**Background**

Warehouses and small plants still move most pallets by hand truck. They want a low-profile transport robot that fetches and carries pallets by itself among people. The pallets wait on stands whose arms reach into the fork openings, so the underside and one end are free. Buyers order from a catalogue and have no automation staff.

**Goals**

- Carry 800 kg on an EN 13698-1 pallet, 1200 x 800 mm, supported under all nine blocks. The load's centre lies up to 1.2 m above the floor and 100 mm off the middle each way.
- Drive at 2 m/s; stop within 2 m fully laden, even if power fails.
- Take pallets whose undersides stand 350 to 400 mm high and raise them 30 mm clear. A full lift takes 10 s at most, and the load stays up without power.
- Work a ten-hour shift of 7 km, half of it laden, with 60 lifts; then be ready again in 10 minutes without restarting the controls.
- Detect people all round, be stoppable from both long sides, and show its state to every side. The sinking load surface must not trap a hand.

**Constraints**

- The passage under a stand is 1000 mm wide; the robot may be 1500 mm long. It turns on the spot in a 1.8 m aisle.
- Mass at most 300 kg, for goods lifts.
- Indoor concrete: slopes of 1%, waves of 10 mm, friction at least 0.6.
- Any outer face or control withstands a push of 500 N.
- ISO 3691-4 applies.
- 100 robots a year, at a works cost of at most €25,000 each.
- The maker builds welded machinery with a small crew. There is €20,000 for tooling in all, and no press tools.

---

**1. What 800 kg at 1.2 m asks for**

I allow 200 kg for the robot, so 1000 kg moves, with its centre at (800 x 1.2 + 200 x 0.17) / 1000 = 0.99 m. At 2% rolling resistance on a 1% slope it needs 196 + 98 = 294 N. Stopping from 2 m/s in 2 m takes 1 m/s², or 1000 N. With about 39 kg of deck, the lift raises 8.2 kN.

**2. Keeping the drive wheels on a wavy floor**

Drive wheels fixed between casters would hang free over a hollow. Sprung wheels fail differently: a laden stop on the slope takes 1000 + 98 = 1100 N, which at friction 0.6 needs 1830 N of spring force. That is nearly all of the empty robot's 1960 N weight, so its casters would hardly press on the floor.

So each side has a bogie, an arm joining a drive wheel to a front caster 440 mm ahead. Its pivot lies 200 mm ahead of the axle, so the wheel's share grows with the load. The drive wheels carry 425/625 x 240/440 = 37% of a centred weight. Two degrees of rocking give 440 x tan 2° = 15 mm.

The arm is 12 mm steel, boxed round the pivot by a 4 mm brace and two cheeks. A 25 mm pin runs in two bronze bushes 32 mm long. At 5 kN, the load forward and aside, they bear 5000 / (2 x 25 x 32) = 3.1 MPa.

A sideways skid puts an estimated 1.9 kN on the outer wheel, and the pivot passes it on to the 3 mm girder. Left bare below the pivot, the girder would yield from an estimated 1 kN. So two 5 mm portals astride each pivot tie girder and wall together, and their legs, 19 mm deep, run down almost to the floor pan. With a margin of 1.5 the skid is 2.85 kN and bends the girder with 2.85 x 139 x 76 / 215 = 140 N m. Girder and legs together have 1.26 cm³ and see 140 / 1.26 = 111 MPa. The tilting pin adds an estimated 20, which leaves them well below 235.

Two rear casters stand on the frame, 152 mm apart. So close together, they act nearly as a third point of support on a wavy floor, at the price of a narrow rear stance.

**3. Two wheel drives that meet in the middle**

The wheels are 200 mm, so 2 m/s is 191 rpm, or 2865 rpm through 15:1; the motor runs at 3000. It gives 2.39 x 15 x 0.95 = 34 N m, or 680 N for both wheels against the 294 N needed.

Each spring-applied brake gives 4 x 15 / 0.1 = 600 N at the floor. On a 1% down slope, (1200 - 98) / 1000 = 1.1 m/s² stops the robot in 1.8 m.

The wheel runs on two 45 mm bearings on a hollow spindle, so the gearbox carries no weight. Torque passes through six polyurethane bushes, which forgive misalignment. Gearbox, motor, brake and encoder lie in line, and the two encoders end 80 mm apart.

**4. A 168 mm lift inside a 310 mm body**

A scissor with 600 mm arms, folded to 100 mm, stands at 9.6° and needs 8.2 / tan 9.6° = 48 kN at its sliding foot. Four Tr 20 x 4 screws share the load directly. Their lead angle is 4°, below a friction angle of 6° or more, so they hold without power.

Four servo motors would need synchronising and cost more; one motor and one chain turn all four screws. It can lift 1.91 x 10 x 0.86 x 2π x 0.36 / 0.004 = 9.3 kN at 20 mm/s. Slowing over the last 16 mm makes a stroke 152/20 + 16/13 = 8.8 s.

Side load would bend the screws, so the deck floats 2 mm on rubber cushions, and two 40 mm rods guide it.

**5. A light deck under nine blocks**

Four 30 x 30 x 2 tubes run lengthwise under a 2 mm plate, with cross members under each row of blocks. An outer row overhangs the screws by 250 mm: 2.62 kN x 250 mm / 4 tubes / 1.86 cm³ = 88 MPa. With the load 100 mm off both ways this becomes about 170 MPa, and about 220 when the robot also brakes; the deck's seats on the lift columns then see an estimated 226. Mild steel yields at 235, which is too close under a tall load, so tubes and seats are of S355, a slightly dearer steel.

A plain plate at the same 88 MPa would be 7.5 mm thick and weigh 56 kg, against 28 kg for tubes, cross members and sheet, and would sag about four times as far. The 28 kg saved are nearly a tenth of the mass limit, so the tubes win.

**6. Sheet metal, because tooling is scarce**

At 100 a year, €20,000 rules out pressings and die castings. The frame is laser-cut steel: a 5 mm pan, a 4 mm top frame and 3 mm walls that locate in both by tabs. Covers and skirts are 2 mm aluminium. Only corner caps, skirt corners and grip pads earn simple moulds.

**7. Changing the battery from the front**

The deck blocks the top and the bogies fill the sides, so a drawer opens forward. Its 450 mm travel brings the 370 mm pack clear of the front. The pack holds 48 x 42 = 2.0 kWh. A 151 Wh backup keeps the 140 W of controls alive for about an hour, and cannot run the drives.

**8. Seeing, stopping and wiring**

Two 275° safety scanners at opposite corners see all round through a slot between skirt and shell; a scanner at every corner would double a large cost. Each long side has two stop buttons. Light bands run on all four faces. A pressure-sensitive edge under the deck stops it on a hand.

Cables run along both sides of the battery bay and leave through grommets. Motor leads hang behind the wheel motors; the deck's lead hangs in a loop that gives it the stroke.

**Making**

- Frame and bogies: laser, brake, weld; then bore pivots, spindle seats and guide sleeves in line, and powder-coat.
- Deck: sawn tube and laser-cut plate, welded.
- Spindles, housings, pins, carriers: turned.
- Covers, skirts, lids: laser and brake, with clinch nuts in thin sheet.
- Corners: moulded ABS. Grip pads: moulded rubber. Battery guides: printed PA12.
- Bought: motors, gearboxes, brakes, wheels, casters, screws, chain, batteries, scanners and controls.

**Assembly and service**

1. Fit guide bushes, lift columns, idlers and lift motor; lay the chain.
2. Raise the bogies from below, pin them from outside, and bolt on the rear casters.
3. Fit power parts, drawer, controls, cameras and scanners.
4. Fit skirts with their lights, skirt corners, covers, corner caps and lids.
5. Lower the deck, then load the battery.

A drive wheel comes out sideways through the wall once the side's cover, skirt and corner pieces are off.

**Check against the brief**

- 800 kg, nine blocks: met on paper; proof load to be tested. The margin is least in a stop with the load 100 mm off both ways: of the steel's 355 MPa, the deck's seats on the lift columns see an estimated 226 and its tubes about 220, which leaves 355 / 226 = 1.57. Fatigue of the deck's welds, at 60 lifts a shift, has still to be worked out.
- 2 m/s: met on straights. The inner bogie lifts at an estimated 1.6 m/s² with the load 100 mm aft and aside, or at 1.0 if the robot also brakes in reverse, so curves are held to 0.7 m/s², a 5.7 m radius at full speed. A raised deck is held to 0.3 m/s.
- Stop in 2 m: 1.8 m calculated, or 1.87 m at 230 kg, before the brakes' closing time. That may be (2 - 1.87) / 2 = 0.06 s at most, to be confirmed by their maker and tested. Reversing with the load aft needs friction of about 0.5. An empty robot slides when the brakes alone stop it.
- Lift: met, 310 to 478 mm (350 and 430 needed) in 8.8 s of 10, self-locking.
- Shift: about 1.8 kWh estimated against 2.0 when new; to be tested. A pack that has lost over a tenth falls short, so a larger one or an earlier replacement has to be settled before release. Continuous laden driving at 2 m/s would empty the pack in an estimated three hours.
- Ten-minute change: to be tested; the controls stay on.
- All-round detection, stops, lights, hand protection: provided for, to be tested.
- ISO 3691-4: not shown; the performance levels of the safety functions have to be worked out, and braking and stability tested.
- Passage and length: met, 906 mm of 1000 over the stop buttons and 1333 mm of 1500.
- Aisle: met, a 1567 mm circle in 1800.
- Mass: met by estimate, 200 to 230 kg of 300; to be weighed.
- Waves and slope: met at the bogies, which rock 15 mm for waves of 10, missed at the rear casters in one case. If one lifts on a wave, the other, rated 500 kg, can bear the pair's estimated 420 kg with the load aft, but not the 650 kg when the robot then brakes in reverse. Before release, each must therefore be replaced by one rated for at least 650 x 1.2 = 780 kg at 2 m/s, since the 650 is an estimate; if that takes a larger caster, its height and its room to swivel have to be worked out anew. The model still has the casters rated 500 kg.
- 500 N push: not shown; the bending of button panels, covers and cover brackets has to be worked out, and every face and control tested.
- Works cost and tooling: not costed; parts and moulds have to be priced against €25,000 and €20,000 before release. One lift motor, two scanners and three simple moulds serve them.
- Known weak spot: a kerb striking a drive wheel sideways. The girder is stiffened to take 1.9 x 1.5 = 2.85 kN from a skid, but a kerb may strike harder and yield it locally. Routes must avoid kerbs until that force is worked out, the girder thickened if it would yield, and the result tested.

design.py (build123d, millimetres) builds the pieces and their assembly, and ends with product, the parts list, where each made piece names the folder of its shop programs. Part 1 of 5:

FILE: design.py
"""Autonomous pallet carrier, 800 kg: two drive wheels on bogies, four casters, a deck on four lead screws.

x runs across, y along with the front at +y, z up. Pieces on a face of the robot are built with X along
that face (u, to the right as seen from outside), Y inward and Z as the height over the floor.
"""
import math
from functools import cache

from build123d import *


# ---------------------------------------------------------------- Outside
LENGTH, WIDTH, HEIGHT = 1333, 902, 310
PROUD = 3  # the corner caps over the covers
FACE_X, FACE_Y = WIDTH / 2 - PROUD, LENGTH / 2 - PROUD
SKIRT_LOW, SKIRT_TOP, SHELL_LOW, SHELL_TOP = 33, 97, 152, 302
SKIN, EDGE_R, CAP_R = 2, 30, 55
CAP_X, CAP_Y = WIDTH / 2 - CAP_R, LENGTH / 2 - CAP_R  # centre of the corner radius
TUCK, TUCK_GAP, CAP_WALL, CAP_DRAFT = 4, 0.8, 3.2, 1  # covers and skirts end under the caps
SIDE_HALF, END_HALF = CAP_Y + TUCK, CAP_X + TUCK
SETBACK = 65  # from a cover's face to the frame wall
SOFFIT, SOFFIT_LIP = 46, 22
SKIRT_RETURN, SKIRT_TAB, SKIRT_SCREW_Z = 15, (24, 170), 161  # the skirts' screws lie behind the covers
SIDE_SKIRT_SCREWS, END_SKIRT_SCREWS = (-330, -119, 119, 365, 570), (-355, -165, 200)
WHEEL_PORT_R, WHEEL_DOOR = 106, (268, 212)  # the wall's opening for a change of wheel, and the part of the skirt that shuts it
SIDE_RIBS, END_RIBS, RIB_TAB = (-350, -160, 160, 350, 550), (-330, -30, 270), (58, 78)  # behind the skirts
CORNER_FIX_X, CORNER_LEG_X, CORNER_PITCH, CORNER_DROP, CORNER_T = -48, 26, 13, 13, 4  # a corner's bracket, with X outward on the diagonal
CORNER_FIX = [(CORNER_FIX_X, -CORNER_PITCH), (CORNER_FIX_X, CORNER_PITCH)]

FITTING_Z, ACCESS_D = 200, 21
SIDE_ACCESS, END_ACCESS = 499, 271
COVER_SCREW_IN, COVER_SCREW_Z, SOFFIT_SCREW_Y = 40, 203, 36
BRACKET_T, BRACKET_LEG = 5, 36

RECESS_L, RECESS_H, RECESS_Z, RECESS_DEPTH = 792, 68, 201, 15
RIM_W, RIM_PROUD, RIM_CHAMFER = 6, 2.5, 1.5
BEZEL_L, BEZEL_LOW, BEZEL_TOP, BEZEL_R, BEZEL_HOLE, PANEL_FLANGE = 840, -41, 57, 10, 6.5, 16
BEZEL_STUDS = ((-408, -22), (-408, 30), (0, 44), (408, 30), (408, -22))  # beside the buttons
STOP_U, STOP_D, BUTTON_HOLE = 360, 36, 22.3  # IEC 60947-5-1 22 mm mounting hole
GRILLE_U, GRILLE_PITCH, GRILLE_HOLE = 265, (12.5, 5.4), 3
ANTENNA_U, ANTENNA_UP, ANTENNA_L, ANTENNA_DIP, ANTENNA_HOLE = 197, 2, 130, 11.5, 6.5  # RP-SMA bulkhead hole
WINDOW_L, WINDOW_H, WINDOW_LAP, REAR_CAMERA_Z = 92, 23, 6, 226
FRONT_CAMERA_U, FRONT_CAMERA_Z, KEY_AT = 215, 234, (-190, 178)
VENT_U, VENT_Z, VENT_PITCH, VENT_HOLE, VENT_ROWS = 86, 203, 4.6, 2.4, (14, 15, 16, 15, 16, 15, 14)

BAND_DEPTH, BAND_LOW, BAND_TOP, BAND_WALL = 10, 100, 151, 1.5
SIDE_BAND_END, END_BAND_END = -345, 245
# Behind each diffuser, boards stand end to end. One unbroken row of side-view LEDs along their top shines down into a light guide.
LIGHT_L, LIGHT_W, LIGHT_PITCH, LIGHT_FEED, PCB, BAND_FOOT = 298, 42, 300, 160, 1.6, 4
SIDE_LIGHTS, END_LIGHTS = ([first + k * LIGHT_PITCH for k in range(count)] for first, count in ((-155, 3), (-230, 2)))
LIGHT_Z, LIGHT_SCREWS, LIGHT_PLUG = (BAND_LOW + BAND_TOP) / 2, ((-100, -13), (100, -13)), (137, -15)
LED_PITCH, LED_ROW, LIGHT_GUIDE_T, LIGHT_GUIDE_TOP = 12.3, 17, 3, 15.9  # the pitch is that of each colour

SCAN_X, SCAN_Y = 384, 593  # the two scanners, at opposite corners
HOOD_LOW, HOOD_D, HOOD_NECK = 101, 90, 68
SCAN_BODY_Z, SCAN_BODY_D, SCAN_BACK, SCAN_BACK_W = (156, 235), 96, 54, 80
SCAN_SCREWS = [(u, z) for u in (-24, 24) for z in (174, 218)]
SCAN_PLATE_T, SCAN_FIX, SCAN_CABLE_Z = 4, ((-26, 245), (26, 245)), 196

DECK_L, DECK_W, DECK_GAP = 1200, 800, 3  # EN 13698-1 pallet
PAD_L, PAD_W, PAD_T, PAD_X, PAD_Y = 240, 110, 5, 270, 540
STUD_D, STUD_PITCH, STUD_COUNT = 21, (29, 27), (8, 4)

WHEEL_D, WHEEL_W, TRACK = 200, 40, 700
AXLE_Z = WHEEL_D / 2
CASTER_D, CASTER_W, REAR_CASTER_W, CASTER_H, TRAIL = 80, 25, 30, 108, 28
TWIN_GAP, CROWN = 1, 1.5  # each caster has two crowned wheels, which roll round each other as it swivels
FRONT_CASTER, REAR_CASTER = (335, 440), (76, -425)
CASTER_YAW = (-30, 50, -25, -75)
SKID_LOW, SKID_W, SKID_L, SKID_T = 21, 90, 66, 4

# ---------------------------------------------------------------- Frame
CLEAR = {3: 3.4, 4: 4.5, 5: 5.5, 6: 6.6, 8: 9}  # ISO 273 medium
CLINCH = {3: 4.2, 4: 5.4, 5: 6.4, 6: 8.7}  # holes for self-clinching nuts, in sheet that is thinner than its screw
WALL_X, WALL_Y, WALL_T = FACE_X - SETBACK, FACE_Y - SETBACK, 3
PAN_LOW, PAN_TOP, ROOF_LOW, ROOF_TOP, LEDGE = 36, 41, 256, 260, 7
GIRDER_X, GIRDER_T = 286, 3  # its outer face
CORNER_CUT = WALL_X + WALL_Y - SCAN_X - SCAN_Y + (SCAN_BACK + SCAN_PLATE_T) * math.sqrt(2)
TAB_W, TAB_H, TAB_PLAY = 30, 3.5, 0.3
SIDE_TABS, END_TABS, GIRDER_TABS, CROSS_TABS = (-470, -230), (-200, 200), (-555, -230, 555), (-215, 215)
CROSS_TOP, CROSS_FLANGE, CROSS_HOLE_Y = 152, 28, 17
CROSS_MEMBERS = ((340, 1), (-138, 1), (-340, -1), (-517, -1))  # y of its back, and the way its flange points
OPENING_X, OPENING_Y = 273, 572  # in the top frame
CASTER_PLATE, CASTER_HOLES, SWING_R = (85, 105, 4), (60, 80), 75
SWING_AHEAD = 5  # a front caster moves forward as it rises with its bogie
MOTOR_SLOT, SPINE, BELLY, BELLY_SCREWS = 64, 32, (484, 164), ((160, 146), (450, 146))
WHEEL_BOX_X, WHEEL_BOX_W, WHEEL_BOX_TOP = 256, 146, 104
TIE_Y, TIE_Z = (-330, -270, -100, 0, 80, 345), (166, 178)  # holes for cable ties in the girders
END_LID_SCREWS = [(s * x, y) for x, y in ((372, 480), (110, 585)) for s in (-1, 1)]
MIDDLE_LID_SCREWS = [(s * 372, y) for s in (-1, 1) for y in (-120, 120)]
BRIDGE_SCREWS = [(s * 296, y) for y in (210, 330) for s in (-1, 1)]
LID_SCREWS = MIDDLE_LID_SCREWS + [(s * x, s * y) for s in (-1, 1) for x, y in END_LID_SCREWS + BRIDGE_SCREWS]

# ---------------------------------------------------------------- Bogies and drives
# The frame stands on the two bogie pivots and the two rear casters. The sums are for 800 kg with its centre 1.2 m up and within 100 of the middle.
# Grip: the drive wheels carry 38 % of the weight, and the high pivots press them down further whenever the load leans aft. The brakes' 1.35 m/s2
#   need a friction of 0.39 in reverse, or 0.5 with the load 100 aft; the drives' peak of 1.9 needs 0.55 with it centred. The floor must have 0.6.
# Pitch: the rear casters lift at 2.3 m/s2, or at 1.4 with the load 100 forward; the front buffers then hand the frame on to the front casters.
# Roll: the inner bogie lifts at 2.7 m/s2, at 2.0 with the load 100 aft and 50 aside, at 1.6 with it 100 aft and 100 aside, and at 1.0 if it also
#   brakes in reverse. From its two encoders, the safety controller holds curves to 0.7 m/s2 (a radius of 5.7 m at 2 m/s), and a raised deck to 0.3 m/s.
PIVOT_Y, PIVOT_Z, ROCK = 200, 180, 2
PIN_D, BUSH_OD, BUSH_L, BUSH_FLANGE, BOSS_D = 25, 32, 32, 3.5, 45  # ISO 2795 flanged bush
BOSS_X = (GIRDER_X + 4, WALL_X - WALL_T - 4)
PIVOT_PAD_T, KEEPER_T, KEEPER_SCREWS = 8, 4, ((26, -13), (26, 13))
PIVOT_TIE_T, PIVOT_TIE_Y, PIVOT_TIE_LEG, PIVOT_TIE_LOW = 5, 32, 19, 45  # a portal on either side of each boss ties the wall to the girder, and stiffens both almost down to the pan
ARM_X, ARM_T, ARM_TOP, JIG_HOLES = 312, 12, 155, ((-95, 130), (310, 150))
# Brace and cheeks make a box with the arm, which rises by a ramp from beside the tyre. A side skid at friction 0.6 puts 1.9 kN on the outer wheel.
BRACE_T, BRACE_H, BRACE_DEPTH, BRACE_Y, BRACE_RAMP, CHEEK_IN = 4, 88, 28, (96, 234), (112, 166), 4
ARM_CREST = PIVOT_Z + BRACE_H / 2 + BRACE_T
BUFFER_Y, BUFFER_D, BUFFER_H, BUFFER_PLATE_T = (-120, 420), 25, 15, 6
BUFFERS = [(y, ARM_TOP + (abs(y - PIVOT_Y) + BUFFER_D / 2) * math.tan(math.radians(ROCK)) + 0.1) for y in BUFFER_Y]  # y, and the height of the underside
CASTER_SEAT_T = 10
# The rear casters are bolted to the frame. Together they carry 300 kg, or 420 with the load 100 aft, which either can bear alone; braking in reverse adds 230.
REAR_SEAT_T, REAR_SEAT_W, REAR_SEAT_TAB = 8, 250, 40
SPINDLE_T, SPINDLE_D, SPINDLE_PILOT, SPINDLE_PCD, SPINDLE_L = 16, 124, 54, 104, 72
GEAR_X = ARM_X - SPINDLE_T  # output face of the gearbox
GEAR_L, GEAR_PILOT, GEAR_PCD, GEAR_SHAFT, GEAR_RATIO = 96, 60, 70, 20, 15
MOTOR_SIZE, MOTOR_L, MOTOR_PILOT, MOTOR_PCD, MOTOR_SHAFT, TAIL_SHAFT = 80, 100, 70, 90, 19, 12
BRAKE_D, BRAKE_L, BRAKE_PCD, ENCODER_D, ENCODER_L, ENCODER_PCD = 76, 34, 64, 50, 26, 62
ENCODER_TILT, ENCODER_SOCKET, ENCODER_PLUG = 25, (12, 35, 16), (14.5, 27, 71)  # aft and upward, clear of the chain guard; IEC 61076-2-101 M12
MOTOR_X = GEAR_X - GEAR_L
BRAKE_X = MOTOR_X - MOTOR_L
ENCODER_X = BRAKE_X - BRAKE_L
HUB_BEARING, HUB_BEARING_X = (45, 68, 12), (329, 351)  # ISO 15 size 6909
HUB_FACE, HUB_PCD, CAP_GAP, DRIVE_CAP_T, DRIVE_CAP_D = 369, 84, 0.5, 8, 106
CAP_BUSH = (10, 15, 6)  # six rubber-like bushes on screw heads pass the torque, so that wheel and gear shaft need not run true to each other

# ---------------------------------------------------------------- Lift
STROKE, OVERRUN, END_BUFFER_T = 168, 3, 2
COLUMN_X, COLUMN_Y = 225, 290
SCREW_D, LEAD, JOURNAL = 20, 4, 15  # ISO 2904 Tr 20 x 4
FOOT_BEARING, FOOT_BEARING_Z = (15, 35, 11), 43  # ISO 15 size 7202
HOUSING_D, HOUSING_FLANGE, HOUSING_T, HOUSING_PCD, HOUSING_TOP = 46, 92, 7, 78, 69
HOUSING_NECK, SPANNER_ROOM = (42, 64), 36  # inside the chain's plates and its link's clip; round the socket for the bearing nut
CHAIN_PITCH, CHAIN_Z, TOOTH_W, ROLLER_D, LINK_H, CHAIN_W = 9.525, 76.5, 5.3, 6.35, 8.2, 13.5  # ISO 606 06B-1
TOOTH_LOW, TOOTH_TOP = CHAIN_Z - TOOTH_W / 2, CHAIN_Z + TOOTH_W / 2
NUT_L, NUT_D, NUT_FLANGE, NUT_FLANGE_T, NUT_PCD = 38, 32, 56, 7, 44  # flange up
NUT_Z = TOOTH_TOP + OVERRUN
NUT_SEAT = NUT_Z + NUT_L
SCREW_TOP = NUT_SEAT + STROKE + OVERRUN
BEAM, BEAM_WALL, BEAM_R, BEAM_OFF, SEAT_T, SEAT_W, DECK_EDGE = 30, 2, 3, 70, 6, 120, 25
SAFETY_EDGE = (8, 8)
# The carriers only push. The deck lies on them on rubber cushions, free to tilt and to shift by FLOAT, and two guide rods take all side load.
CARRIER_D, CARRIER_BORE, CARRIER_PCD, CARRIER_LIP, NIPPLE_UP = 60, 30, 46, 4, 8
CUSHION_D, CUSHION_T, FLOAT, SHOULDER = 64, 8, 2, (8, 16)  # ISO 7379 shoulder screw
DECK_UNDER = SHELL_TOP - SKIN
CARRIER_TOP = DECK_UNDER - SEAT_T - CUSHION_T
# A cap shuts each carrier over the end of its screw; the bore breathes through a hole in its side, under the deck.
CARRIER_CAP_BORE, CARRIER_CAP_SEAT, CARRIER_CAP_TOP, CARRIER_CAP_T, BREATHER = 28, (32, 6), DECK_UNDER - 2, 1, (3, 10)
BRIDGE_L, BRIDGE_Y, BRIDGE_NOTCH = 610, (190, 350), (160, 265)
GUIDE_X, GUIDE_Y, ROD_D, ROD_LOW = 342, -220, 40, 38
GUIDE_SEAT, GUIDE_SEAT_T, GUIDE_HOLE, SPOT_FACE = 64, 8, 10, (46, 1)
ROD_TOP = DECK_UNDER - GUIDE_SEAT_T + SPOT_FACE[1]
SLEEVE_D, SLEEVE_LOW, SLEEVE_TOP, STAY_TOP, STAY_Y = 56, ROD_LOW + STROKE, 287, 215, (-260, -175)
GUIDE_OD, GUIDE_L, WIPER_OD, WIPER_H = 44, 20, 48, 5  # two bushes a rod, 76 over both; 1.9 m/s2 with the deck up puts 3.5 kN on the upper one
TEETH, IDLER_TEETH, IDLER_W = 17, 15, 9
SPROCKET_R, IDLER_R = (CHAIN_PITCH / 2 / math.sin(math.pi / n) for n in (TEETH, IDLER_TEETH))
WAIST, BEND_IDLER = (45, 83), (SPROCKET_R + IDLER_R, -COLUMN_Y - SPROCKET_R + IDLER_R)
LIFT_GEAR_Y, LIFT_GEAR_Z, LIFT_RATIO = -205, 100, 10
LIFT_SIZE, LIFT_PILOT, LIFT_PCD, LIFT_SHAFT, LIFT_AXIS, LIFT_FACE = 60, 40, 52, 14, 80, 62
LIFT_MOTOR_L, LIFT_MOTOR_PILOT, LIFT_MOTOR_PCD = 160, 50, 70
STAND_T, STAND_W, STAND_L, STAND_FOOT, STAND_SCREWS, STAND_SLOT = 4, 100, 112, 166, (138, 80), 22
GUARD_W, GUARD_TOP, GUARD_FOOT, GUARD_Y, GUARD_SCREW = 190, 90, 232, (-133, -55), 107
CREEP, LIMIT_GAP = 16, 2  # a switch at the left guide rod slows the lift to 13 mm/s so far before each end; the absolute encoder ends the stroke
LIMIT_Z = (ROD_LOW + CREEP, ROD_LOW + STROKE - CREEP)

# ---------------------------------------------------------------- Battery drawer and electrics
PULL = 450
PACK, PACK_Y = (254, 370, 92), 427
PACK_PLAY, PACK_GUIDE, PACK_GUIDE_ARM, PACK_GUIDE_SCREW = 0.5, (12, 45), 15, 70
TRAY_W, TRAY_LOW, TRAY_SIDE, TRAY_BACK = 266, 158, 200, 226
SLIDE_T, SLIDE_H, SLIDE_L, SLIDE_Y, SLIDE_Z = 12.7, 45, 600, 50, 184
BAY_W, BAY_TOP = TRAY_W + 2 * SLIDE_T + 2 * SKIN, 210
BAY_SLIDE_SCREWS, TRAY_SLIDE_SCREWS, BAY_SCREW_X = (80, 400, 530), (265, 420, 630), 100
HATCH_W, HATCH_TOP, HATCH_SCREWS = 304, 266, [(u, z) for u in (-105, 105) for z in (178, 236)]
LOCK_Z, LOCK_D, LOCK_CAM_Y, GRIP, GRIP_Z = 232, 19, 630, (90, 28), 190
SOCKET_Y, SOCKET_SCREW = 202, 56
SERVO_DRIVE, DRIVES, DRIVE_Y, DRIVE_SCREW = (78, 128, 35), (-85, 85, 0), 20, 70
BACKUP, BACKUP_AT, STRAP_SCREW, STRAP_GAP = (170, 75, 70), (-165, 435), 53, 2
CONTACTORS, CONTACTOR_SCREW = ((120, 420), (195, 420)), 28
CONVERTER, CONVERTERS, CONVERTER_SCREW = (118, 62, 34), ((-195, 555), (195, 555)), 66
FUSE, FUSES, FUSE_SCREW = (82, 50, 32), ((58, 550), (-58, 550)), 48  # ahead of the contactors, and behind them
POWER_BOARD, POWER_BOARD_AT, SPACER_H = (160, 110), (10, 430), 10
SIGNAL_BOARD, SIGNAL_BOARD_AT, BOARD_EDGE = (110, 70), (135, -385), 5
SHELF_W, SHELF_Y, MOUNT_X, MOUNT_H = 524, (-568, -340), 235, 15
SHELF_TOP = CROSS_TOP + MOUNT_H + SKIN
COMPUTER, COMPUTER_AT, COMPUTER_SCREWS = (168, 128, 66), (-115, -495), (184, 90)
NET_BOX, NET_BOXES, NET_SCREW = (95, 62, 30), ((-150, -380), (-20, -380)), 54
RAIL_AT, RAIL_L, RAIL_SCREW, SAFETY_X, RECEIVER_X, END_CLAMP_X = (130, -500), 170, 76, 110, 173, (62, 194)  # IEC 60715 35 mm rail
BUZZER_AT, BUZZER_SCREW = (222, -431), 27  # under the shelf, sounding through an opening in the pan
FAN, FAN_T, FAN_GUARD_T, FAN_SCREWS = 60, 25, 2, ((-25, -25), (25, 25))
SOCKET, SOCKET_OUT, MODULE_L = 9, 6, 100  # keyed sockets on the bought units: their places along a face, and their height
DRIVE_PORTS, COMPUTER_PORTS, NET_PORTS, SAFETY_PORTS = ((-15, -5, 5, 15), 16), (range(-70, 71, 20), 51), (range(-30, 31, 15), 16), (range(-35, 36, 14), 36)
POWER_PLUGS = {"backup": (-60, 44), "24 V": (-40, 44), "key": (-18, 44), "main": (21, 44), "precharge": (42, 44), "12 V": (60, 44),
               "logic": (-60, -44), "brakes": (-40, -44), "safety": (0, -44), "coil 1": (38, -44), "coil 2": (58, -44)}
SIGNAL_PLUGS = {"supply": (-30, 25), "front light": (-15, 25), "left light": (0, 25), "right light": (15, 25), "rear light": (30, 25),
                "serial": (-30, -25), "buzzer": (-15, -25), "left fan": (0, -25), "right fan": (15, -25), "right speakers": (30, -25),
                "switch": (-45, 10), "router": (-45, -10), "left speakers": (45, 10)}
CAMERA, CAMERA_SCREW, CAMERA_OUT, CAMERA_FIX = (90, 25, 25), 22.5, 45, ((-16, -32), (16, -32))


# ================================================================ Helpers
SIDES = (-1, 1)
CUT = Mode.SUBTRACT


def ring(pcd, count, start=45):
    """Points on a bolt circle."""
    turns = [math.radians(start + 360 * k / count) for k in range(count)]
    return [(pcd / 2 * math.cos(a), pcd / 2 * math.sin(a)) for a in turns]


def four(a, b, about=(0, 0)):
    """The corners of an a x b pattern."""
    return [(about[0] + s * a / 2, about[1] + t * b / 2) for s in SIDES for t in SIDES]


def pair(dx, dy, about=(0, 0)):
    return [(about[0] + s * dx, about[1] + s * dy) for s in SIDES]


def span(u0, u1, v0, v1, radius=0, mode=Mode.ADD):
    """A rectangle in the open sketch, by its edges."""
    with Locations(((u0 + u1) / 2, (v0 + v1) / 2)):
        if radius:
            RectangleRounded(abs(u1 - u0), abs(v1 - v0), radius, mode=mode)
        else:
            Rectangle(abs(u1 - u0), abs(v1 - v0), mode=mode)


def outline(*points, mode=Mode.ADD):
    """A polygon in the open sketch, whichever way its points run."""
    area = sum(a[0] * b[1] - b[0] * a[1] for a, b in zip(points, points[1:] + points[:1]))
    Polygon(*(points if area > 0 else points[::-1]), align=None, mode=mode)


def pierce(d, spots):
    """Round holes in the open sketch. A hole at a screw's own diameter is tapped."""
    with Locations(*spots):
        Circle(d / 2, mode=CUT)


def drill(plane, d, spots, depth):
    """Round holes in the open part, from a plane against its normal."""
    with BuildSketch(plane) as holes:
        with Locations(*spots):
            Circle(d / 2)
    extrude(holes.sketch, amount=-depth, mode=CUT)


def countersink(d, spots, z):
    """Seats for ISO 10642 heads in a face at z."""
    with Locations(*[(x, y, z) for x, y in spots]):
        CounterSinkHole(CLEAR[d] / 2, 1.12 * d, 12, 90)


def block(x0, x1, y0, y1, z0, z1, mode=Mode.ADD):
    with Locations(((x0 + x1) / 2, (y0 + y1) / 2, (z0 + z1) / 2)):
        Box(abs(x1 - x0), abs(y1 - y0), abs(z1 - z0), mode=mode)


def rod(d, z0, z1, at=(0, 0), mode=Mode.ADD, plane=Plane.XY):
    with Locations(plane * Pos(*at, (z0 + z1) / 2)):
        Cylinder(d / 2, abs(z1 - z0), mode=mode)


def strip(plane, line, t, radius=None):
    """The section of a bent sheet. The metal lies left of the line; radius is inside, one for all bends or one each."""
    points = [Vector(*p) for p in line]
    radii = radius if isinstance(radius, tuple) else [radius or t] * len(line)
    ways = [(b - a).normalized() for a, b in zip(points, points[1:])]
    left = [Vector(-w.Y, w.X) for w in ways]
    mitres = [left[0], *((a + b) / (1 + a.dot(b)) for a, b in zip(left, left[1:])), left[-1]]
    other = [p + m * t for p, m in zip(points, mitres)]
    with BuildSketch(plane) as section:
        outline(*[(p.X, p.Y) for p in points + other[::-1]])
        for k, r in zip(range(1, len(points) - 1), radii):
            inner, outer = (other[k], points[k]) if ways[k - 1].cross(ways[k]).Z > 0 else (points[k], other[k])
            fillet(section.vertices().sort_by_distance(inner)[0], r)
            fillet(section.vertices().sort_by_distance(outer)[0], r + t)
    return section.sketch


def contour(steps):
    """(radius, z) points of a turned piece from its (diameter, z) or (diameter, z, chamfer) corners."""
    corners, points = [Vector(s[0] / 2, s[1]) for s in steps], []
    for k, (step, p) in enumerate(zip(steps, corners)):
        if len(step) > 2 and step[2]:
            points += [p + (q - p).normalized() * step[2] for q in (corners[k - 1], corners[(k + 1) % len(steps)])]
        else:
            points.append(p)
    return [(p.X, p.Y) for p in points]


def turn(steps, mode=Mode.ADD):
    """Revolves such a contour about Z in the open part."""
    with BuildSketch(Plane.XZ) as half:
        outline(*contour(steps))
    revolve(half.sketch, Axis.Z, mode=mode)


def tube(bore, outside, z0, z1, edge=0.3):
    return [(bore, z0, edge), (outside, z0, edge), (outside, z1, edge), (bore, z1, edge)]


def seen(y):
    """The plane of a face at depth y: (u, height), with its normal outward."""
    return Plane.XZ.offset(-y)


# ================================================================ Covers, skirts and caps
def cover(half, top, access, scanner):
    """A face cover: top edge rolled, soffit folded under and cut back round the scanner's hood."""
    with BuildPart() as part:
        line = [(top, SHELL_TOP), (0, SHELL_TOP), (0, SHELL_LOW), (SOFFIT, SHELL_LOW)]
        extrude(strip(Plane.YZ, line, SKIN, (EDGE_R - SKIN, SKIN)), amount=half, both=True)
        with BuildSketch(Plane.XY.offset(SHELL_LOW)):
            outline((scanner * half, SOFFIT_LIP), (scanner * (half - 45), SOFFIT_LIP), (scanner * (half - 75), SOFFIT), (scanner * half, SOFFIT))
        extrude(amount=SKIN, mode=CUT)
        drill(seen(0), ACCESS_D, pair(access, 0, (0, FITTING_Z)), SKIN)
        drill(seen(0), CLEAR[5], pair(access - COVER_SCREW_IN, 0, (0, COVER_SCREW_Z)), SKIN)
        drill(Plane.XY.offset(SHELL_LOW + SKIN), CLEAR[5], pair(access, 0, (0, SOFFIT_SCREW_Y)), SKIN)
    return part.part


def make_side_cover():
    with BuildPart() as part:
        add(cover(SIDE_HALF, FACE_X - DECK_W / 2 - DECK_GAP, SIDE_ACCESS, -1))
        with BuildSketch(seen(0)):
            with Locations((0, RECESS_Z)):
                SlotOverall(RECESS_L + 0.6, RECESS_H + 0.6)
        extrude(amount=-SKIN, mode=CUT)
    return part.part


def end_cover(windows):
    with BuildPart() as part:
        add(cover(END_HALF, FACE_Y - DECK_L / 2 - DECK_GAP, END_ACCESS, 1))
        with BuildSketch(seen(0)):
            with Locations(*windows):
                SlotOverall(WINDOW_L, WINDOW_H)
        extrude(amount=-SKIN, mode=CUT)
    return part.part


def make_rear_cover():
    with BuildPart() as part:
        add(end_cover([(0, REAR_CAMERA_Z)]))
        vent = [((k - (n - 1) / 2) * VENT_PITCH, (row - 3) * VENT_PITCH * math.sin(math.radians(60))) for row, n in enumerate(VENT_ROWS) for k in range(n)]
        drill(seen(0), VENT_HOLE, [(s * VENT_U + u, VENT_Z + z) for s in SIDES for u, z in vent], SKIN)
    return part.part


def make_front_cover():
    with BuildPart() as part:
        add(end_cover(pair(FRONT_CAMERA_U, 0, (0, FRONT_CAMERA_Z))))
        with BuildSketch(seen(0)):
            span(-HATCH_W / 2 - 1.5, HATCH_W / 2 + 1.5, SHELL_LOW - 20, HATCH_TOP + 1.5, 5)
        extrude(amount=-SOFFIT, mode=CUT)
        drill(seen(0), BUTTON_HOLE, [KEY_AT], SKIN)
    return part.part


def make_cover_bracket():
    """Stands on the soffit. One leg is screwed to the cover, the other to the frame through the cover's access hole."""
    with BuildPart() as part:
        low, wall, half = SHELL_LOW + SKIN, SETBACK, BRACKET_LEG / 2
        line = [(SKIN, COVER_SCREW_Z + 9), (SKIN, low), (wall, low), (wall, FITTING_Z + 12)]
        extrude(strip(Plane.YZ, line, BRACKET_T), amount=COVER_SCREW_IN + half, both=True)
        with BuildSketch(Plane.XY.offset(low)):
            near, far = -COVER_SCREW_IN - half, -COVER_SCREW_IN + half
            outline((near, 0), (far, 0), (far, 13), (half, 24), (half, wall), (-half, wall), (-half, wall - 12), (near, 32))
        extrude(amount=80, mode=Mode.INTERSECT)
        drill(seen(SKIN), 5, [(-COVER_SCREW_IN, COVER_SCREW_Z)], BRACKET_T)
        drill(seen(wall - BRACKET_T), CLEAR[6], [(0, FITTING_Z)], BRACKET_T)
        drill(Plane.XY.offset(low + BRACKET_T), 5, [(0, SOFFIT_SCREW_Y)], BRACKET_T)
    return part.part


def make_mirrored_cover_bracket():
    with BuildPart() as part:
        add(make_cover_bracket())
        mirror(about=Plane.YZ, mode=Mode.REPLACE)
    return part.part


SIDE_FEED, END_FEED = (SIDE_LIGHTS[0] - LIGHT_FEED, LIGHT_Z), (END_LIGHTS[-1] + LIGHT_FEED, LIGHT_Z)


def light_screws(boards):
    return [(u + x, LIGHT_Z + y) for u in boards for x, y in LIGHT_SCREWS]


def skirt(half, flange, screws, lights, feed, door=None):
    """Face and ledge, with a flange against the frame that carries light boards and diffuser: they all come off together."""
    with BuildPart() as part:
        under, foot = SKIRT_TOP - SKIN, SKIRT_LOW + SKIN
        line = [(SKIRT_RETURN, foot), (SKIN, foot), (SKIN, under), (SETBACK, under), (SETBACK, BAND_TOP)]
        extrude(strip(Plane.YZ, line, SKIN), amount=half, both=True)
        for end, edge in zip(flange, (-half, half)):
            block(end, edge, SETBACK - 3 * SKIN, SETBACK, under, BAND_TOP, CUT)
        with BuildSketch(seen(SETBACK)):
            for u in screws:
                span(u - SKIRT_TAB[0] / 2, u + SKIRT_TAB[0] / 2, LIGHT_Z, SKIRT_TAB[1], 4)
            if door:
                span(-door[0] / 2, door[0] / 2, LIGHT_Z, door[1], 15)
        extrude(amount=SKIN)
        drill(seen(SETBACK - SKIN), CLEAR[5], [(u, SKIRT_SCREW_Z) for u in screws], SKIN)
        drill(seen(SETBACK - SKIN), CLINCH[3], light_screws(lights), SKIN)
        drill(seen(SETBACK - SKIN), 24, [feed], SKIN)  # round the grommet
    return part.part


def make_side_skirt():
    with BuildPart() as part:
        corner, end_ledge = CORNER_CUT - WALL_Y, WALL_Y + 3 * SKIN - 0.5
        add(skirt(SIDE_HALF, (SIDE_BAND_END, WALL_Y - 4), SIDE_SKIRT_SCREWS, SIDE_LIGHTS, SIDE_FEED, WHEEL_DOOR))
        with BuildSketch(Plane.XY.offset(SKIRT_TOP - SKIN)):  # past a relief, the ledge runs on to the wall and under the scanner
            back, wall, reach, relief = SETBACK - 3 * SKIN, SETBACK - 1, SETBACK + CORNER_CUT - 7, SIDE_BAND_END - 3
            outline((relief, back), (relief, wall), (corner - 1, wall), (5 - WALL_Y, reach), (-end_ledge, reach), (-end_ledge, back))
        extrude(amount=SKIN)
        for s in SIDES:
            block(s * end_ledge, s * SIDE_HALF, FACE_X - END_HALF - 0.5, SETBACK, SKIRT_TOP - SKIN, SKIRT_TOP, CUT)
    return part.part


def make_end_skirt():
    with BuildPart() as part:
        add(skirt(END_HALF, (4 - WALL_X, END_BAND_END), END_SKIRT_SCREWS, END_LIGHTS, END_FEED))
    return part.part


def make_skirt_rib():
    """Stands on a frame wall by its tab, half a millimetre under the skirt's ledge and behind its face."""
    with BuildPart() as part:
        with BuildSketch(Plane.YZ):
            front, low, top = SKIN + 0.5, PAN_TOP + 0.5, SKIRT_TOP - SKIN - 0.5
            outline((front, low), (SETBACK, low), (SETBACK, top), (front + 3, top), (front, top - 3))
            span(SETBACK, SETBACK + WALL_T - 0.5, *RIB_TAB)
            pierce(34, [((front + SETBACK) / 2, (low + top) / 2)])
        extrude(amount=WALL_T / 2, both=True)
    return part.part


def quarter(low, top, edge, inset):
    """A quarter of a round corner about +X, solid: its outside when inset is 0. The top falls outward, as draft."""
    with BuildPart() as part:
        with BuildSketch(Plane.XZ.rotated((0, 0, -45))) as half:
            radius, height, flat = CAP_R - inset[0], top - inset[1], CAP_R - edge
            rise = math.tan(math.radians(CAP_DRAFT))
            outline((0, low), (radius, low), (radius, height - (radius - flat) * rise), (0, height + flat * rise))
            fillet(half.vertices().sort_by_distance((radius, height))[0], max(edge - inset[0], 0.5))
        revolve(axis=Axis.Z, revolution_arc=90)
    return part.part


def corner_shell(low, top, edge, over, boss_z):
    """A moulded corner that laps over the ends of two sheets, and is thicker between them. The mould opens along X."""
    with BuildPart() as room:
        add(quarter(low, top, edge, (PROUD - TUCK_GAP, over - TUCK_GAP)))
        with BuildSketch(Plane.XY.offset(low)):
            apex = (TUCK + 1) * math.sqrt(2)
            outline((apex, 0), (apex + CAP_R, -CAP_R), (apex + CAP_R, CAP_R))
        extrude(amount=HEIGHT, mode=CUT)
        add(quarter(low, top, edge, (CAP_WALL, CAP_WALL)))
    with BuildPart() as part:
        add(quarter(low, top, edge, (0, 0)))
        add(room.part, mode=CUT)
        bosses = pair(CORNER_PITCH, 0, (0, boss_z))  # ribbed, for heat-set inserts
        with BuildSketch(Plane.YZ.offset(CORNER_LEG_X)):
            with Locations(*bosses):
                Circle(5.6)
                Rectangle(1.6, 24)
        extrude(amount=CAP_R - CAP_WALL - CORNER_LEG_X - 0.4, taper=-0.6)
        with BuildSketch(Plane.YZ.offset(CORNER_LEG_X)):
            with Locations(*bosses):
                Circle(3.06)  # the insert's hole of 6, with draft; the knurl that melts into it is left out
        extrude(amount=23, taper=0.7, mode=CUT)
    return part.part


CAP_SHAPE, SKIRT_CORNER_SHAPE = (SHELL_LOW, SHELL_TOP + PROUD, EDGE_R + PROUD), (SKIRT_LOW - 1, SKIRT_TOP + 2, 4)  # bottom, top, edge radius


def make_corner_cap():
    return corner_shell(*CAP_SHAPE, PROUD, ROOF_TOP - CORNER_DROP)


def make_skirt_corner():
    return corner_shell(*SKIRT_CORNER_SHAPE, 2, PAN_LOW + CORNER_DROP)


def make_corner_bracket():
    """z = 0 bears on the top frame or, turned over, under the floor pan."""
    with BuildPart() as part:
        heel, leg, wide, narrow = CORNER_FIX_X - 9, CORNER_LEG_X - CORNER_T, CORNER_PITCH + 15, CORNER_PITCH + 9
        extrude(strip(Plane.XZ, [(heel, 0), (leg, 0), (leg, -CORNER_DROP - 12)], CORNER_T), amount=wide, both=True)
        for s in SIDES:
            with BuildSketch():
                outline((heel + 20, s * wide), (0, s * narrow), (CORNER_LEG_X, s * narrow), (CORNER_LEG_X, s * wide))
            extrude(amount=2 * CORNER_DROP, both=True, mode=CUT)
        countersink(4, CORNER_FIX, CORNER_T)
        drill(Plane.YZ.offset(CORNER_LEG_X), CLEAR[5], pair(CORNER_PITCH, 0, (0, -CORNER_DROP)), CORNER_T)
    return part.part


def make_bezel():
    """The rim of the button recess, lying as it is routed: z = 0 bears on the button panel."""
    with BuildPart() as part:
        with BuildSketch():
            span(-BEZEL_L / 2, BEZEL_L / 2, BEZEL_LOW, BEZEL_TOP, BEZEL_R)
            pierce(BEZEL_HOLE, BEZEL_STUDS)
        extrude(amount=RECESS_DEPTH - SKIN)
        with BuildSketch():
            SlotOverall(RECESS_L, RECESS_H)
        extrude(amount=RECESS_DEPTH + RIM_PROUD)
        with BuildSketch():
            SlotOverall(RECESS_L - 2 * RIM_W, RECESS_H - 2 * RIM_W)
        extrude(amount=RECESS_DEPTH + RIM_PROUD, mode=CUT)
        chamfer(part.faces().sort_by(Axis.Z)[-1].edges(), RIM_CHAMFER)
    return part.part


def make_button_panel():
    """A channel, so that it stands firm when a stop button is struck."""
    with BuildPart() as part:
        line = [(BEZEL_TOP, -PANEL_FLANGE), (BEZEL_TOP, 0), (BEZEL_LOW, 0), (BEZEL_LOW, -PANEL_FLANGE)]
        extrude(strip(Plane.YZ, line, SKIN), amount=BEZEL_L / 2, both=True)
        drill(Plane.XY, CLEAR[4], BEZEL_STUDS, SKIN)
        drill(Plane.XY, BUTTON_HOLE, [(-STOP_U, 0), (0, 0), (STOP_U, 0)], SKIN)
        drill(Plane.XY, ANTENNA_HOLE, [(ANTENNA_U, ANTENNA_UP)], SKIN)
        grille = [((k - (n - 1) / 2) * GRILLE_PITCH[0], (row - 3) * GRILLE_PITCH[1]) for row, n in enumerate((4, 5, 4, 5, 4, 5, 4)) for k in range(n)]
        drill(Plane.XY, GRILLE_HOLE, [(s * GRILLE_U + u, v) for s in SIDES for u, v in grille], SKIN)
    return part.part


# (Y, height) with the frame wall at Y = 0: both feet are taped to the skirt's flange.
BAND_SECTION = [(-SKIN, BAND_TOP), (-BAND_DEPTH, BAND_TOP), (-BAND_DEPTH, BAND_LOW), (-SKIN, BAND_LOW), (-SKIN, BAND_LOW + BAND_FOOT),
                (-SKIN - BAND_WALL, BAND_LOW + BAND_FOOT), (-SKIN - BAND_WALL, BAND_LOW + BAND_WALL), (BAND_WALL - BAND_DEPTH, BAND_LOW + BAND_WALL),
                (BAND_WALL - BAND_DEPTH, BAND_TOP - BAND_WALL), (-SKIN - BAND_WALL, BAND_TOP - BAND_WALL), (-SKIN - BAND_WALL, BAND_TOP - BAND_FOOT), (-SKIN, BAND_TOP - BAND_FOOT)]
SIDE_BAND, END_BAND = (SIDE_BAND_END, WALL_Y - 0.3), (END_BAND_END, 0.3 - WALL_X)  # square end, mitred end


def diffuser(square, mitred):
    with BuildPart() as part:
        with BuildSketch(Plane.YZ):
            outline(*BAND_SECTION)
        extrude(amount=LENGTH / 2, both=True)
        with BuildSketch():
            outline((square, 0), (square, -BAND_DEPTH), (mitred + math.copysign(BAND_DEPTH, mitred), -BAND_DEPTH), (mitred, 0))
        extrude(amount=HEIGHT, mode=Mode.INTERSECT)
    return part.part


def make_side_diffuser():
    return diffuser(*SIDE_BAND)


def make_end_diffuser():
    return diffuser(*END_BAND)


def make_light_guide():
    """Edge-lighting acrylic, which scatters the light out of its face; the white board is its reflector. The notches clear the plugs."""
    with BuildPart() as part:
        with BuildSketch():
            span(-LIGHT_L / 2, LIGHT_L / 2, -LIGHT_W / 2, LIGHT_GUIDE_TOP)
            for s in SIDES:
                span(s * (LIGHT_PLUG[0] - 5), s * LIGHT_L, -LIGHT_W, LIGHT_PLUG[1] + 6, 2, CUT)
            pierce(4, LIGHT_SCREWS)  # with room to expand
        extrude(amount=LIGHT_GUIDE_T)
    return part.part


def make_camera_window():
    with BuildPart() as part:
        with BuildSketch():
            SlotOverall(WINDOW_L + 2 * WINDOW_LAP, WINDOW_H + 2 * WINDOW_LAP)
        extrude(amount=-SKIN)
    return part.part


def make_top_cover():
    """Between the bridges. With the deck raised it slides out to the side, and the end lids to the ends."""
    with BuildPart() as part:
        with BuildSketch():
            RectangleRounded(2 * WALL_X + 8, 2 * BRIDGE_Y[0] - 2, 4)
            pierce(CLEAR[4], MIDDLE_LID_SCREWS)
        extrude(amount=SKIN)
    return part.part


def make_end_lid():
    with BuildPart() as part:
        with BuildSketch() as sheet:
            span(-WALL_X - 4, WALL_X + 4, BRIDGE_Y[1] + 1, WALL_Y + 4)
            chamfer(sheet.vertices().group_by(Axis.Y)[-1], 84)
            span(1 - BRIDGE_NOTCH[0], BRIDGE_NOTCH[0] - 1, BRIDGE_NOTCH[1] + 1, WALL_Y, 11)  # fills the bridge's notch
            pierce(CLEAR[4], END_LID_SCREWS)
        extrude(amount=SKIN)
    return part.part


def make_bridge():
    """The part of the lid that stays on, round two carriers."""
    with BuildPart() as part:
        with BuildSketch():
            span(-BRIDGE_L / 2, BRIDGE_L / 2, *BRIDGE_Y, 4)
            span(-BRIDGE_NOTCH[0], BRIDGE_NOTCH[0], BRIDGE_NOTCH[1], WALL_Y, 12, CUT)
            pierce(CARRIER_D + 2 * FLOAT + 2, pair(COLUMN_X, 0, (0, COLUMN_Y)))
            pierce(CLEAR[4], BRIDGE_SCREWS)
        extrude(amount=SKIN)
    return part.part


# ================================================================ Deck
COLUMNS, GUIDES = four(2 * COLUMN_X, 2 * COLUMN_Y), pair(GUIDE_X, 0, (0, GUIDE_Y))
CARRIER_HOLES = ring(CARRIER_PCD, 2, 0)
# Rib, ties and outriggers make one cross member under each row of a pallet's blocks, so that inner and outer beams share the load.
BEAM_L, RIB_L, TIE_L, OUTRIGGER_L = DECK_L - 20, 2 * (COLUMN_X - BEAM_OFF) - BEAM, 2 * BEAM_OFF - BEAM, 80


def make_deck_plate():
    with BuildPart() as part:
        for plane, across, along in ((Plane.XZ, DECK_W, DECK_L), (Plane.YZ, DECK_L, DECK_W)):
            line = [(across / 2, -DECK_EDGE), (across / 2, 0), (-across / 2, 0), (-across / 2, -DECK_EDGE)]
            extrude(strip(plane, line, SKIN), amount=along / 2 - 7, both=True)
        drill(Plane.XY, 22, [(x + u, y + v) for x, y in COLUMNS for u, v in CARRIER_HOLES] + GUIDES, SKIN)  # round the screws' washers
    return part.part


def box_tube(length):
    with BuildPart() as part:
        with BuildSketch(Plane.YZ):
            RectangleRounded(BEAM, BEAM, BEAM_R)
            RectangleRounded(BEAM - 2 * BEAM_WALL, BEAM - 2 * BEAM_WALL, BEAM_R - BEAM_WALL, mode=CUT)
        extrude(amount=length / 2, both=True)
    return part.part


def make_deck_beam():
    return box_tube(BEAM_L)


def make_deck_rib():
    return box_tube(RIB_L)


def make_deck_tie():
    return box_tube(TIE_L)


def make_deck_outrigger():
    return box_tube(OUTRIGGER_L)


def make_deck_seat():
    """Spans from beam to beam, with the slot for its screws along the span."""
    with BuildPart() as part:
        with BuildSketch():
            RectangleRounded(TIE_L, SEAT_W, 4)
            SlotCenterToCenter(CARRIER_PCD, SHOULDER[0] + 2 * FLOAT, mode=CUT)
            pierce(CARRIER_BORE + 2 * FLOAT + 1, [(0, 0)])  # round the carrier's cap
        extrude(amount=SEAT_T)
    return part.part


def make_guide_seat():
    """Drilled and spot-faced after welding. The rod's screw is tightened last, with the rod in its bushes."""
    with BuildPart() as part:
        with BuildSketch():
            RectangleRounded(GUIDE_SEAT, GUIDE_SEAT, 4)
            pierce(GUIDE_HOLE, [(0, 0)])
        extrude(amount=GUIDE_SEAT_T)
        rod(SPOT_FACE[0], 0, SPOT_FACE[1], mode=CUT)
    return part.part


def make_safety_edge():
    """A bought frame of switching profile under the deck's flange, with a leg that is taped inside it; z = 0 is the flange's edge."""
    with BuildPart() as part:
        for outer, inner, height in ((0, SAFETY_EDGE[0], -SAFETY_EDGE[1]), (SKIN, 2 * SKIN, 12)):
            with BuildSketch():
                RectangleRounded(DECK_W - 2 * outer, DECK_L - 2 * outer, 7 - outer)
                Rectangle(DECK_W - 2 * inner, DECK_L - 2 * inner, mode=CUT)
            extrude(amount=height)
    return part.part


def make_grip_pad():
    with BuildPart() as part:
        with BuildSketch():
            RectangleRounded(PAD_L, PAD_W, 8)
        extrude(amount=PAD_T, taper=2)
        with BuildSketch(Plane.XY.offset(PAD_T)):
            with GridLocations(*STUD_PITCH, *STUD_COUNT):
                Circle(STUD_D / 2)
        extrude(amount=HEIGHT - SHELL_TOP - PAD_T, taper=30)
    return part.part


# ================================================================ Welded frame
CASTER_NOTCH = (FRONT_CASTER[1] - 66, FRONT_CASTER[1] + 66, 95)  # the front caster swings through wall and girder
CABLE_D, LEAD_D, CABLE_Z = 28, 16, 226  # holes for grommets
CABLE_Y, FAN_LEAD_U, DECK_LEAD = -150, 140, (345, -330)
CASTER_ROOM, STAY_W = (CROSS_MEMBERS[3][0], CROSS_MEMBERS[2][0] - WALL_T), WALL_X - WALL_T - GIRDER_X  # the room between the caster walls; between girder and wall
DIAGONAL = Plane((-SCAN_Y, WALL_X - SCAN_X, 0), (1, -1, 0), (-1, -1, 0)).offset(-SCAN_BACK - SCAN_PLATE_T)  # the wall behind a scanner


def tabs(places, top=True):
    """Tabs on a wall's outline, which locate it in the pan and the top frame."""
    for u in places:
        span(u - TAB_W / 2, u + TAB_W / 2, PAN_TOP - TAB_H, ROOF_LOW + TAB_H if top else CROSS_TOP - 20)


def tab_slots():
    """Their slots, alike in the pan and the top frame."""
    half, play = TAB_W / 2 + TAB_PLAY, TAB_PLAY
    for s in SIDES:
        for y in SIDE_TABS:
            span(s * (WALL_X + play), s * (WALL_X - WALL_T - play), y - half, y + half, mode=CUT)
        for y in GIRDER_TABS:
            span(s * (GIRDER_X + play), s * (GIRDER_X - GIRDER_T - play), y - half, y + half, mode=CUT)
        for x in END_TABS:
            span(x - half, x + half, s * (WALL_Y + play), s * (WALL_Y - WALL_T - play), mode=CUT)


IDLERS = four(2 * WAIST[0], 2 * WAIST[1]) + pair(BEND_IDLER[0], 0, (0, BEND_IDLER[1]))
POWER_POSTS = four(POWER_BOARD[0] - 2 * BOARD_EDGE, POWER_BOARD[1] - 2 * BOARD_EDGE, POWER_BOARD_AT)
STRAP_HOLES = pair(0, STRAP_SCREW, BACKUP_AT)

POWER_HOLES = [p for at in CONTACTORS for p in pair(0, CONTACTOR_SCREW, at)] + [p for at in CONVERTERS for p in pair(CONVERTER_SCREW, 0, at)] + [p for at in FUSES for p in pair(FUSE_SCREW, 0, at)]
BELLY_HOLES = [p for pattern in BELLY_SCREWS for p in four(*pattern)]
GUARD_HOLES = pair(GUARD_SCREW, 0, (0, sum(GUARD_Y) / 2))
CORNERS = [(1, 1), (-1, 1), (-1, -1), (1, -1)]
CORNER_PLACES = [Pos(s * CAP_X, t * CAP_Y) * Rot(0, 0, 45 + 90 * k) for k, (s, t) in enumerate(CORNERS)]
CORNER_HOLES = [(p * Pos(*at)).position for p in CORNER_PLACES for at in CORNER_FIX]


def make_floor_pan():
    with BuildPart() as part:
        with BuildSketch():
            RectangleRounded(2 * (WALL_X + LEDGE), 2 * (WALL_Y + LEDGE), 6)
            for s in SIDES:  # the bogies come in from below
                span(s * GIRDER_X, s * FACE_X, -150, FRONT_CASTER[1] + SWING_R + SWING_AHEAD, 10, CUT)
                span(s * SPINE, s * FACE_X, -MOTOR_SLOT, MOTOR_SLOT, 10, CUT)
                span(s * (FRONT_CASTER[0] - SWING_R), s * FACE_X, FRONT_CASTER[1] - SWING_R, FRONT_CASTER[1] + SWING_R, 50, CUT)
            span(-REAR_CASTER[0] - SWING_R, REAR_CASTER[0] + SWING_R, REAR_CASTER[1] - SWING_R, REAR_CASTER[1] + SWING_R, 30, CUT)
            for s in SIDES:
                for x0, x1, y0, y1 in ((302, 366, -490, -185), (175, 262, -500, -362)):  # lightening, outside the rooms of chain and power parts
                    span(s * x0, s * x1, y0, y1, 20, CUT)
            tab_slots()
            for y, way in CROSS_MEMBERS:
                for x in CROSS_TABS:
                    span(x - TAB_W / 2 - TAB_PLAY, x + TAB_W / 2 + TAB_PLAY, y - way * TAB_PLAY, y + way * (WALL_T + TAB_PLAY), mode=CUT)
            pierce(HOUSING_D + 0.4, COLUMNS)
            pierce(POST_SPIGOT + 0.3, IDLERS)
            pierce(5, [(x + u, y + v) for x, y in COLUMNS for u, v in ring(HOUSING_PCD, 4)] + four(*STAND_SCREWS, (0, LIFT_GEAR_Y)) + POWER_HOLES + STRAP_HOLES)
            pierce(4, CORNER_HOLES + BELLY_HOLES + GUARD_HOLES)
            pierce(3, POWER_POSTS)
        extrude(amount=PAN_LOW - PAN_TOP)
    return part.part


def make_top_frame():
    with BuildPart() as part:
        with BuildSketch():
            RectangleRounded(2 * (WALL_X + LEDGE), 2 * (WALL_Y + LEDGE), 6)
            span(-40, 60, WALL_Y, LOCK_CAM_Y + 16, 8)  # keeper for the drawer's lock
            span(-11, 40, LOCK_CAM_Y - 8, LOCK_CAM_Y + 3.5, 1, CUT)
            span(-OPENING_X, OPENING_X, -OPENING_Y, OPENING_Y, 12, CUT)
            for s in SIDES:
                for y0, y1 in ((-500, -370), (-172, 120), (370, 500)):
                    span(s * (GIRDER_X + 16), s * (WALL_X - 27), y0, y1, 15, CUT)
            tab_slots()
            pierce(SLEEVE_D + 0.4, GUIDES)
            pierce(CABLE_D, [DECK_LEAD])
            pierce(4, LID_SCREWS + CORNER_HOLES)
        extrude(amount=ROOF_TOP - ROOF_LOW)
    return part.part


def rib_slots(places, mode):
    for u in places:
        span(u - WALL_T / 2 - TAB_PLAY, u + WALL_T / 2 + TAB_PLAY, RIB_TAB[0] - TAB_PLAY, RIB_TAB[1] + TAB_PLAY, mode=mode)


def side_wall(ahead):
    """ahead: the way along u in which the robot's front lies. The wall turns in behind the scanner."""
    with BuildPart() as part:
        corner, depth = CORNER_CUT - WALL_Y, CORNER_CUT - WALL_T
        extrude(strip(Plane.XY.offset(PAN_TOP), [(corner - depth, depth), (corner, 0), (WALL_Y, 0)], WALL_T), amount=ROOF_LOW - PAN_TOP)
        with BuildSketch(seen(0)):
            tabs([ahead * y for y in SIDE_TABS])
        extrude(amount=-WALL_T)
        with BuildSketch(seen(0)):
            span(ahead * CASTER_NOTCH[0], ahead * CASTER_NOTCH[1], 0, CASTER_NOTCH[2], 8)
            span(-WHEEL_PORT_R, WHEEL_PORT_R, 0, AXLE_Z)
            with Locations((0, AXLE_Z)):
                Circle(WHEEL_PORT_R)
            rib_slots(SIDE_RIBS, Mode.ADD)
        extrude(amount=-WALL_T, mode=CUT)
        drill(seen(0), PIN_D + 0.6, [(ahead * PIVOT_Y, PIVOT_Z)], WALL_T)
        drill(seen(0), CLINCH[6], pair(SIDE_ACCESS, 0, (0, FITTING_Z)), WALL_T)
        drill(seen(0), CLINCH[5], [(u, SKIRT_SCREW_Z) for u in SIDE_SKIRT_SCREWS], WALL_T)
        drill(seen(0), 9, light_screws(SIDE_LIGHTS), WALL_T)  # round the skirt's nuts
        drill(seen(0), CABLE_D, [(ahead * CABLE_Y, CABLE_Z)], WALL_T)
        drill(seen(0), LEAD_D, [SIDE_FEED], WALL_T)
        drill(DIAGONAL, CLINCH[6], SCAN_FIX, WALL_T)
        drill(DIAGONAL, 11, SCAN_SCREWS, WALL_T)
        drill(DIAGONAL, CABLE_D, [(0, SCAN_CABLE_Z)], WALL_T)
    return part.part


def make_left_wall():
    return side_wall(-1)


def make_right_wall():
    return side_wall(1)


def end_wall(cameras):
    with BuildPart() as part:
        with BuildSketch(seen(0)):
            span(WALL_T - WALL_X, WALL_X - CORNER_CUT + 5, PAN_TOP, ROOF_LOW)
            tabs(END_TABS)
            rib_slots(END_RIBS, CUT)
            pierce(CLINCH[6], pair(END_ACCESS, 0, (0, FITTING_Z)))
            pierce(CLINCH[5], [(u, SKIRT_SCREW_Z) for u in END_SKIRT_SCREWS] + [(u + du, z + dz) for u, z in cameras for du, dz in CAMERA_FIX])
            pierce(9, light_screws(END_LIGHTS))
            pierce(LEAD_D, [*cameras, END_FEED])
        extrude(amount=-WALL_T)
    return part.part


def make_rear_wall():
    with BuildPart() as part:
        add(end_wall([(0, REAR_CAMERA_Z)]))
        with BuildSketch(seen(0)):  # slots too narrow for a finger
            for k, length in enumerate((34, 52, 56, 52, 34)):
                with Locations(*pair(VENT_U, 0, (0, VENT_Z + 11 * (k - 2)))):
                    SlotOverall(length, 8)
        extrude(amount=-WALL_T, mode=CUT)
        drill(seen(0), CLINCH[4], [(s * VENT_U + u, VENT_Z + z) for s in SIDES for u, z in FAN_SCREWS], WALL_T)
        drill(seen(0), LEAD_D, pair(FAN_LEAD_U, 0, (0, CABLE_Z)), WALL_T)
    return part.part


def make_front_wall():
    with BuildPart() as part:
        add(end_wall(pair(FRONT_CAMERA_U, 0, (0, FRONT_CAMERA_Z))))
        block(-BAY_W / 2 - 3.5, BAY_W / 2 + 3.5, 0, WALL_T, CROSS_TOP, ROOF_LOW, CUT)
        drill(seen(0), LEAD_D, [KEY_AT], WALL_T)
    return part.part


def make_girder():
    with BuildPart() as part:
        with BuildSketch(Plane.YZ):
            span(WALL_T - WALL_Y, WALL_Y - WALL_T, PAN_TOP, ROOF_LOW)
            tabs(GIRDER_TABS)
            span(-MOTOR_SLOT, MOTOR_SLOT, 0, AXLE_Z + 56, 25, CUT)
            span(CASTER_NOTCH[0], CASTER_NOTCH[1], 0, CASTER_NOTCH[2] + 5, 8, CUT)
            for y0, y1, z0, z1 in ((-570, -375, 180, 240), (-172, -138, 200, 244), (100, 145, 110, 240), (262, 325, 150, 240), (365, 570, 205, 244)):  # windows, and the cables' ways
                span(y0, y1, z0, z1, 15, CUT)
            pierce(PIN_D + 0.6, [(PIVOT_Y, PIVOT_Z)])
            pierce(12.4, [(GUIDE_Y, z) for z in LIMIT_Z])
            pierce(5, [(y, z) for y in TIE_Y for z in TIE_Z])
        extrude(amount=GIRDER_T / 2, both=True)
    return part.part


def cross_wall():
    with BuildPart() as part:
        half = GIRDER_X - GIRDER_T
        extrude(strip(Plane.YZ, [(CROSS_FLANGE, CROSS_TOP), (0, CROSS_TOP), (0, PAN_TOP)], WALL_T), amount=half, both=True)
        with BuildSketch(seen(0)):
            tabs(CROSS_TABS, top=False)
        extrude(amount=-WALL_T)
    return part.part


def make_cross_member():
    with BuildPart() as part:
        add(cross_wall())
        with BuildSketch(seen(0)):
            span(-90, 90, CHAIN_Z - 16, CHAIN_Z + 16, 12)
            for s in SIDES:
                span(s * 140, s * 250, 92, 130, 15)
        extrude(amount=-WALL_T, mode=CUT)
        drill(Plane.XY.offset(CROSS_TOP), CLINCH[5], pair(BAY_SCREW_X, 0, (0, CROSS_HOLE_Y)), WALL_T)
    return part.part
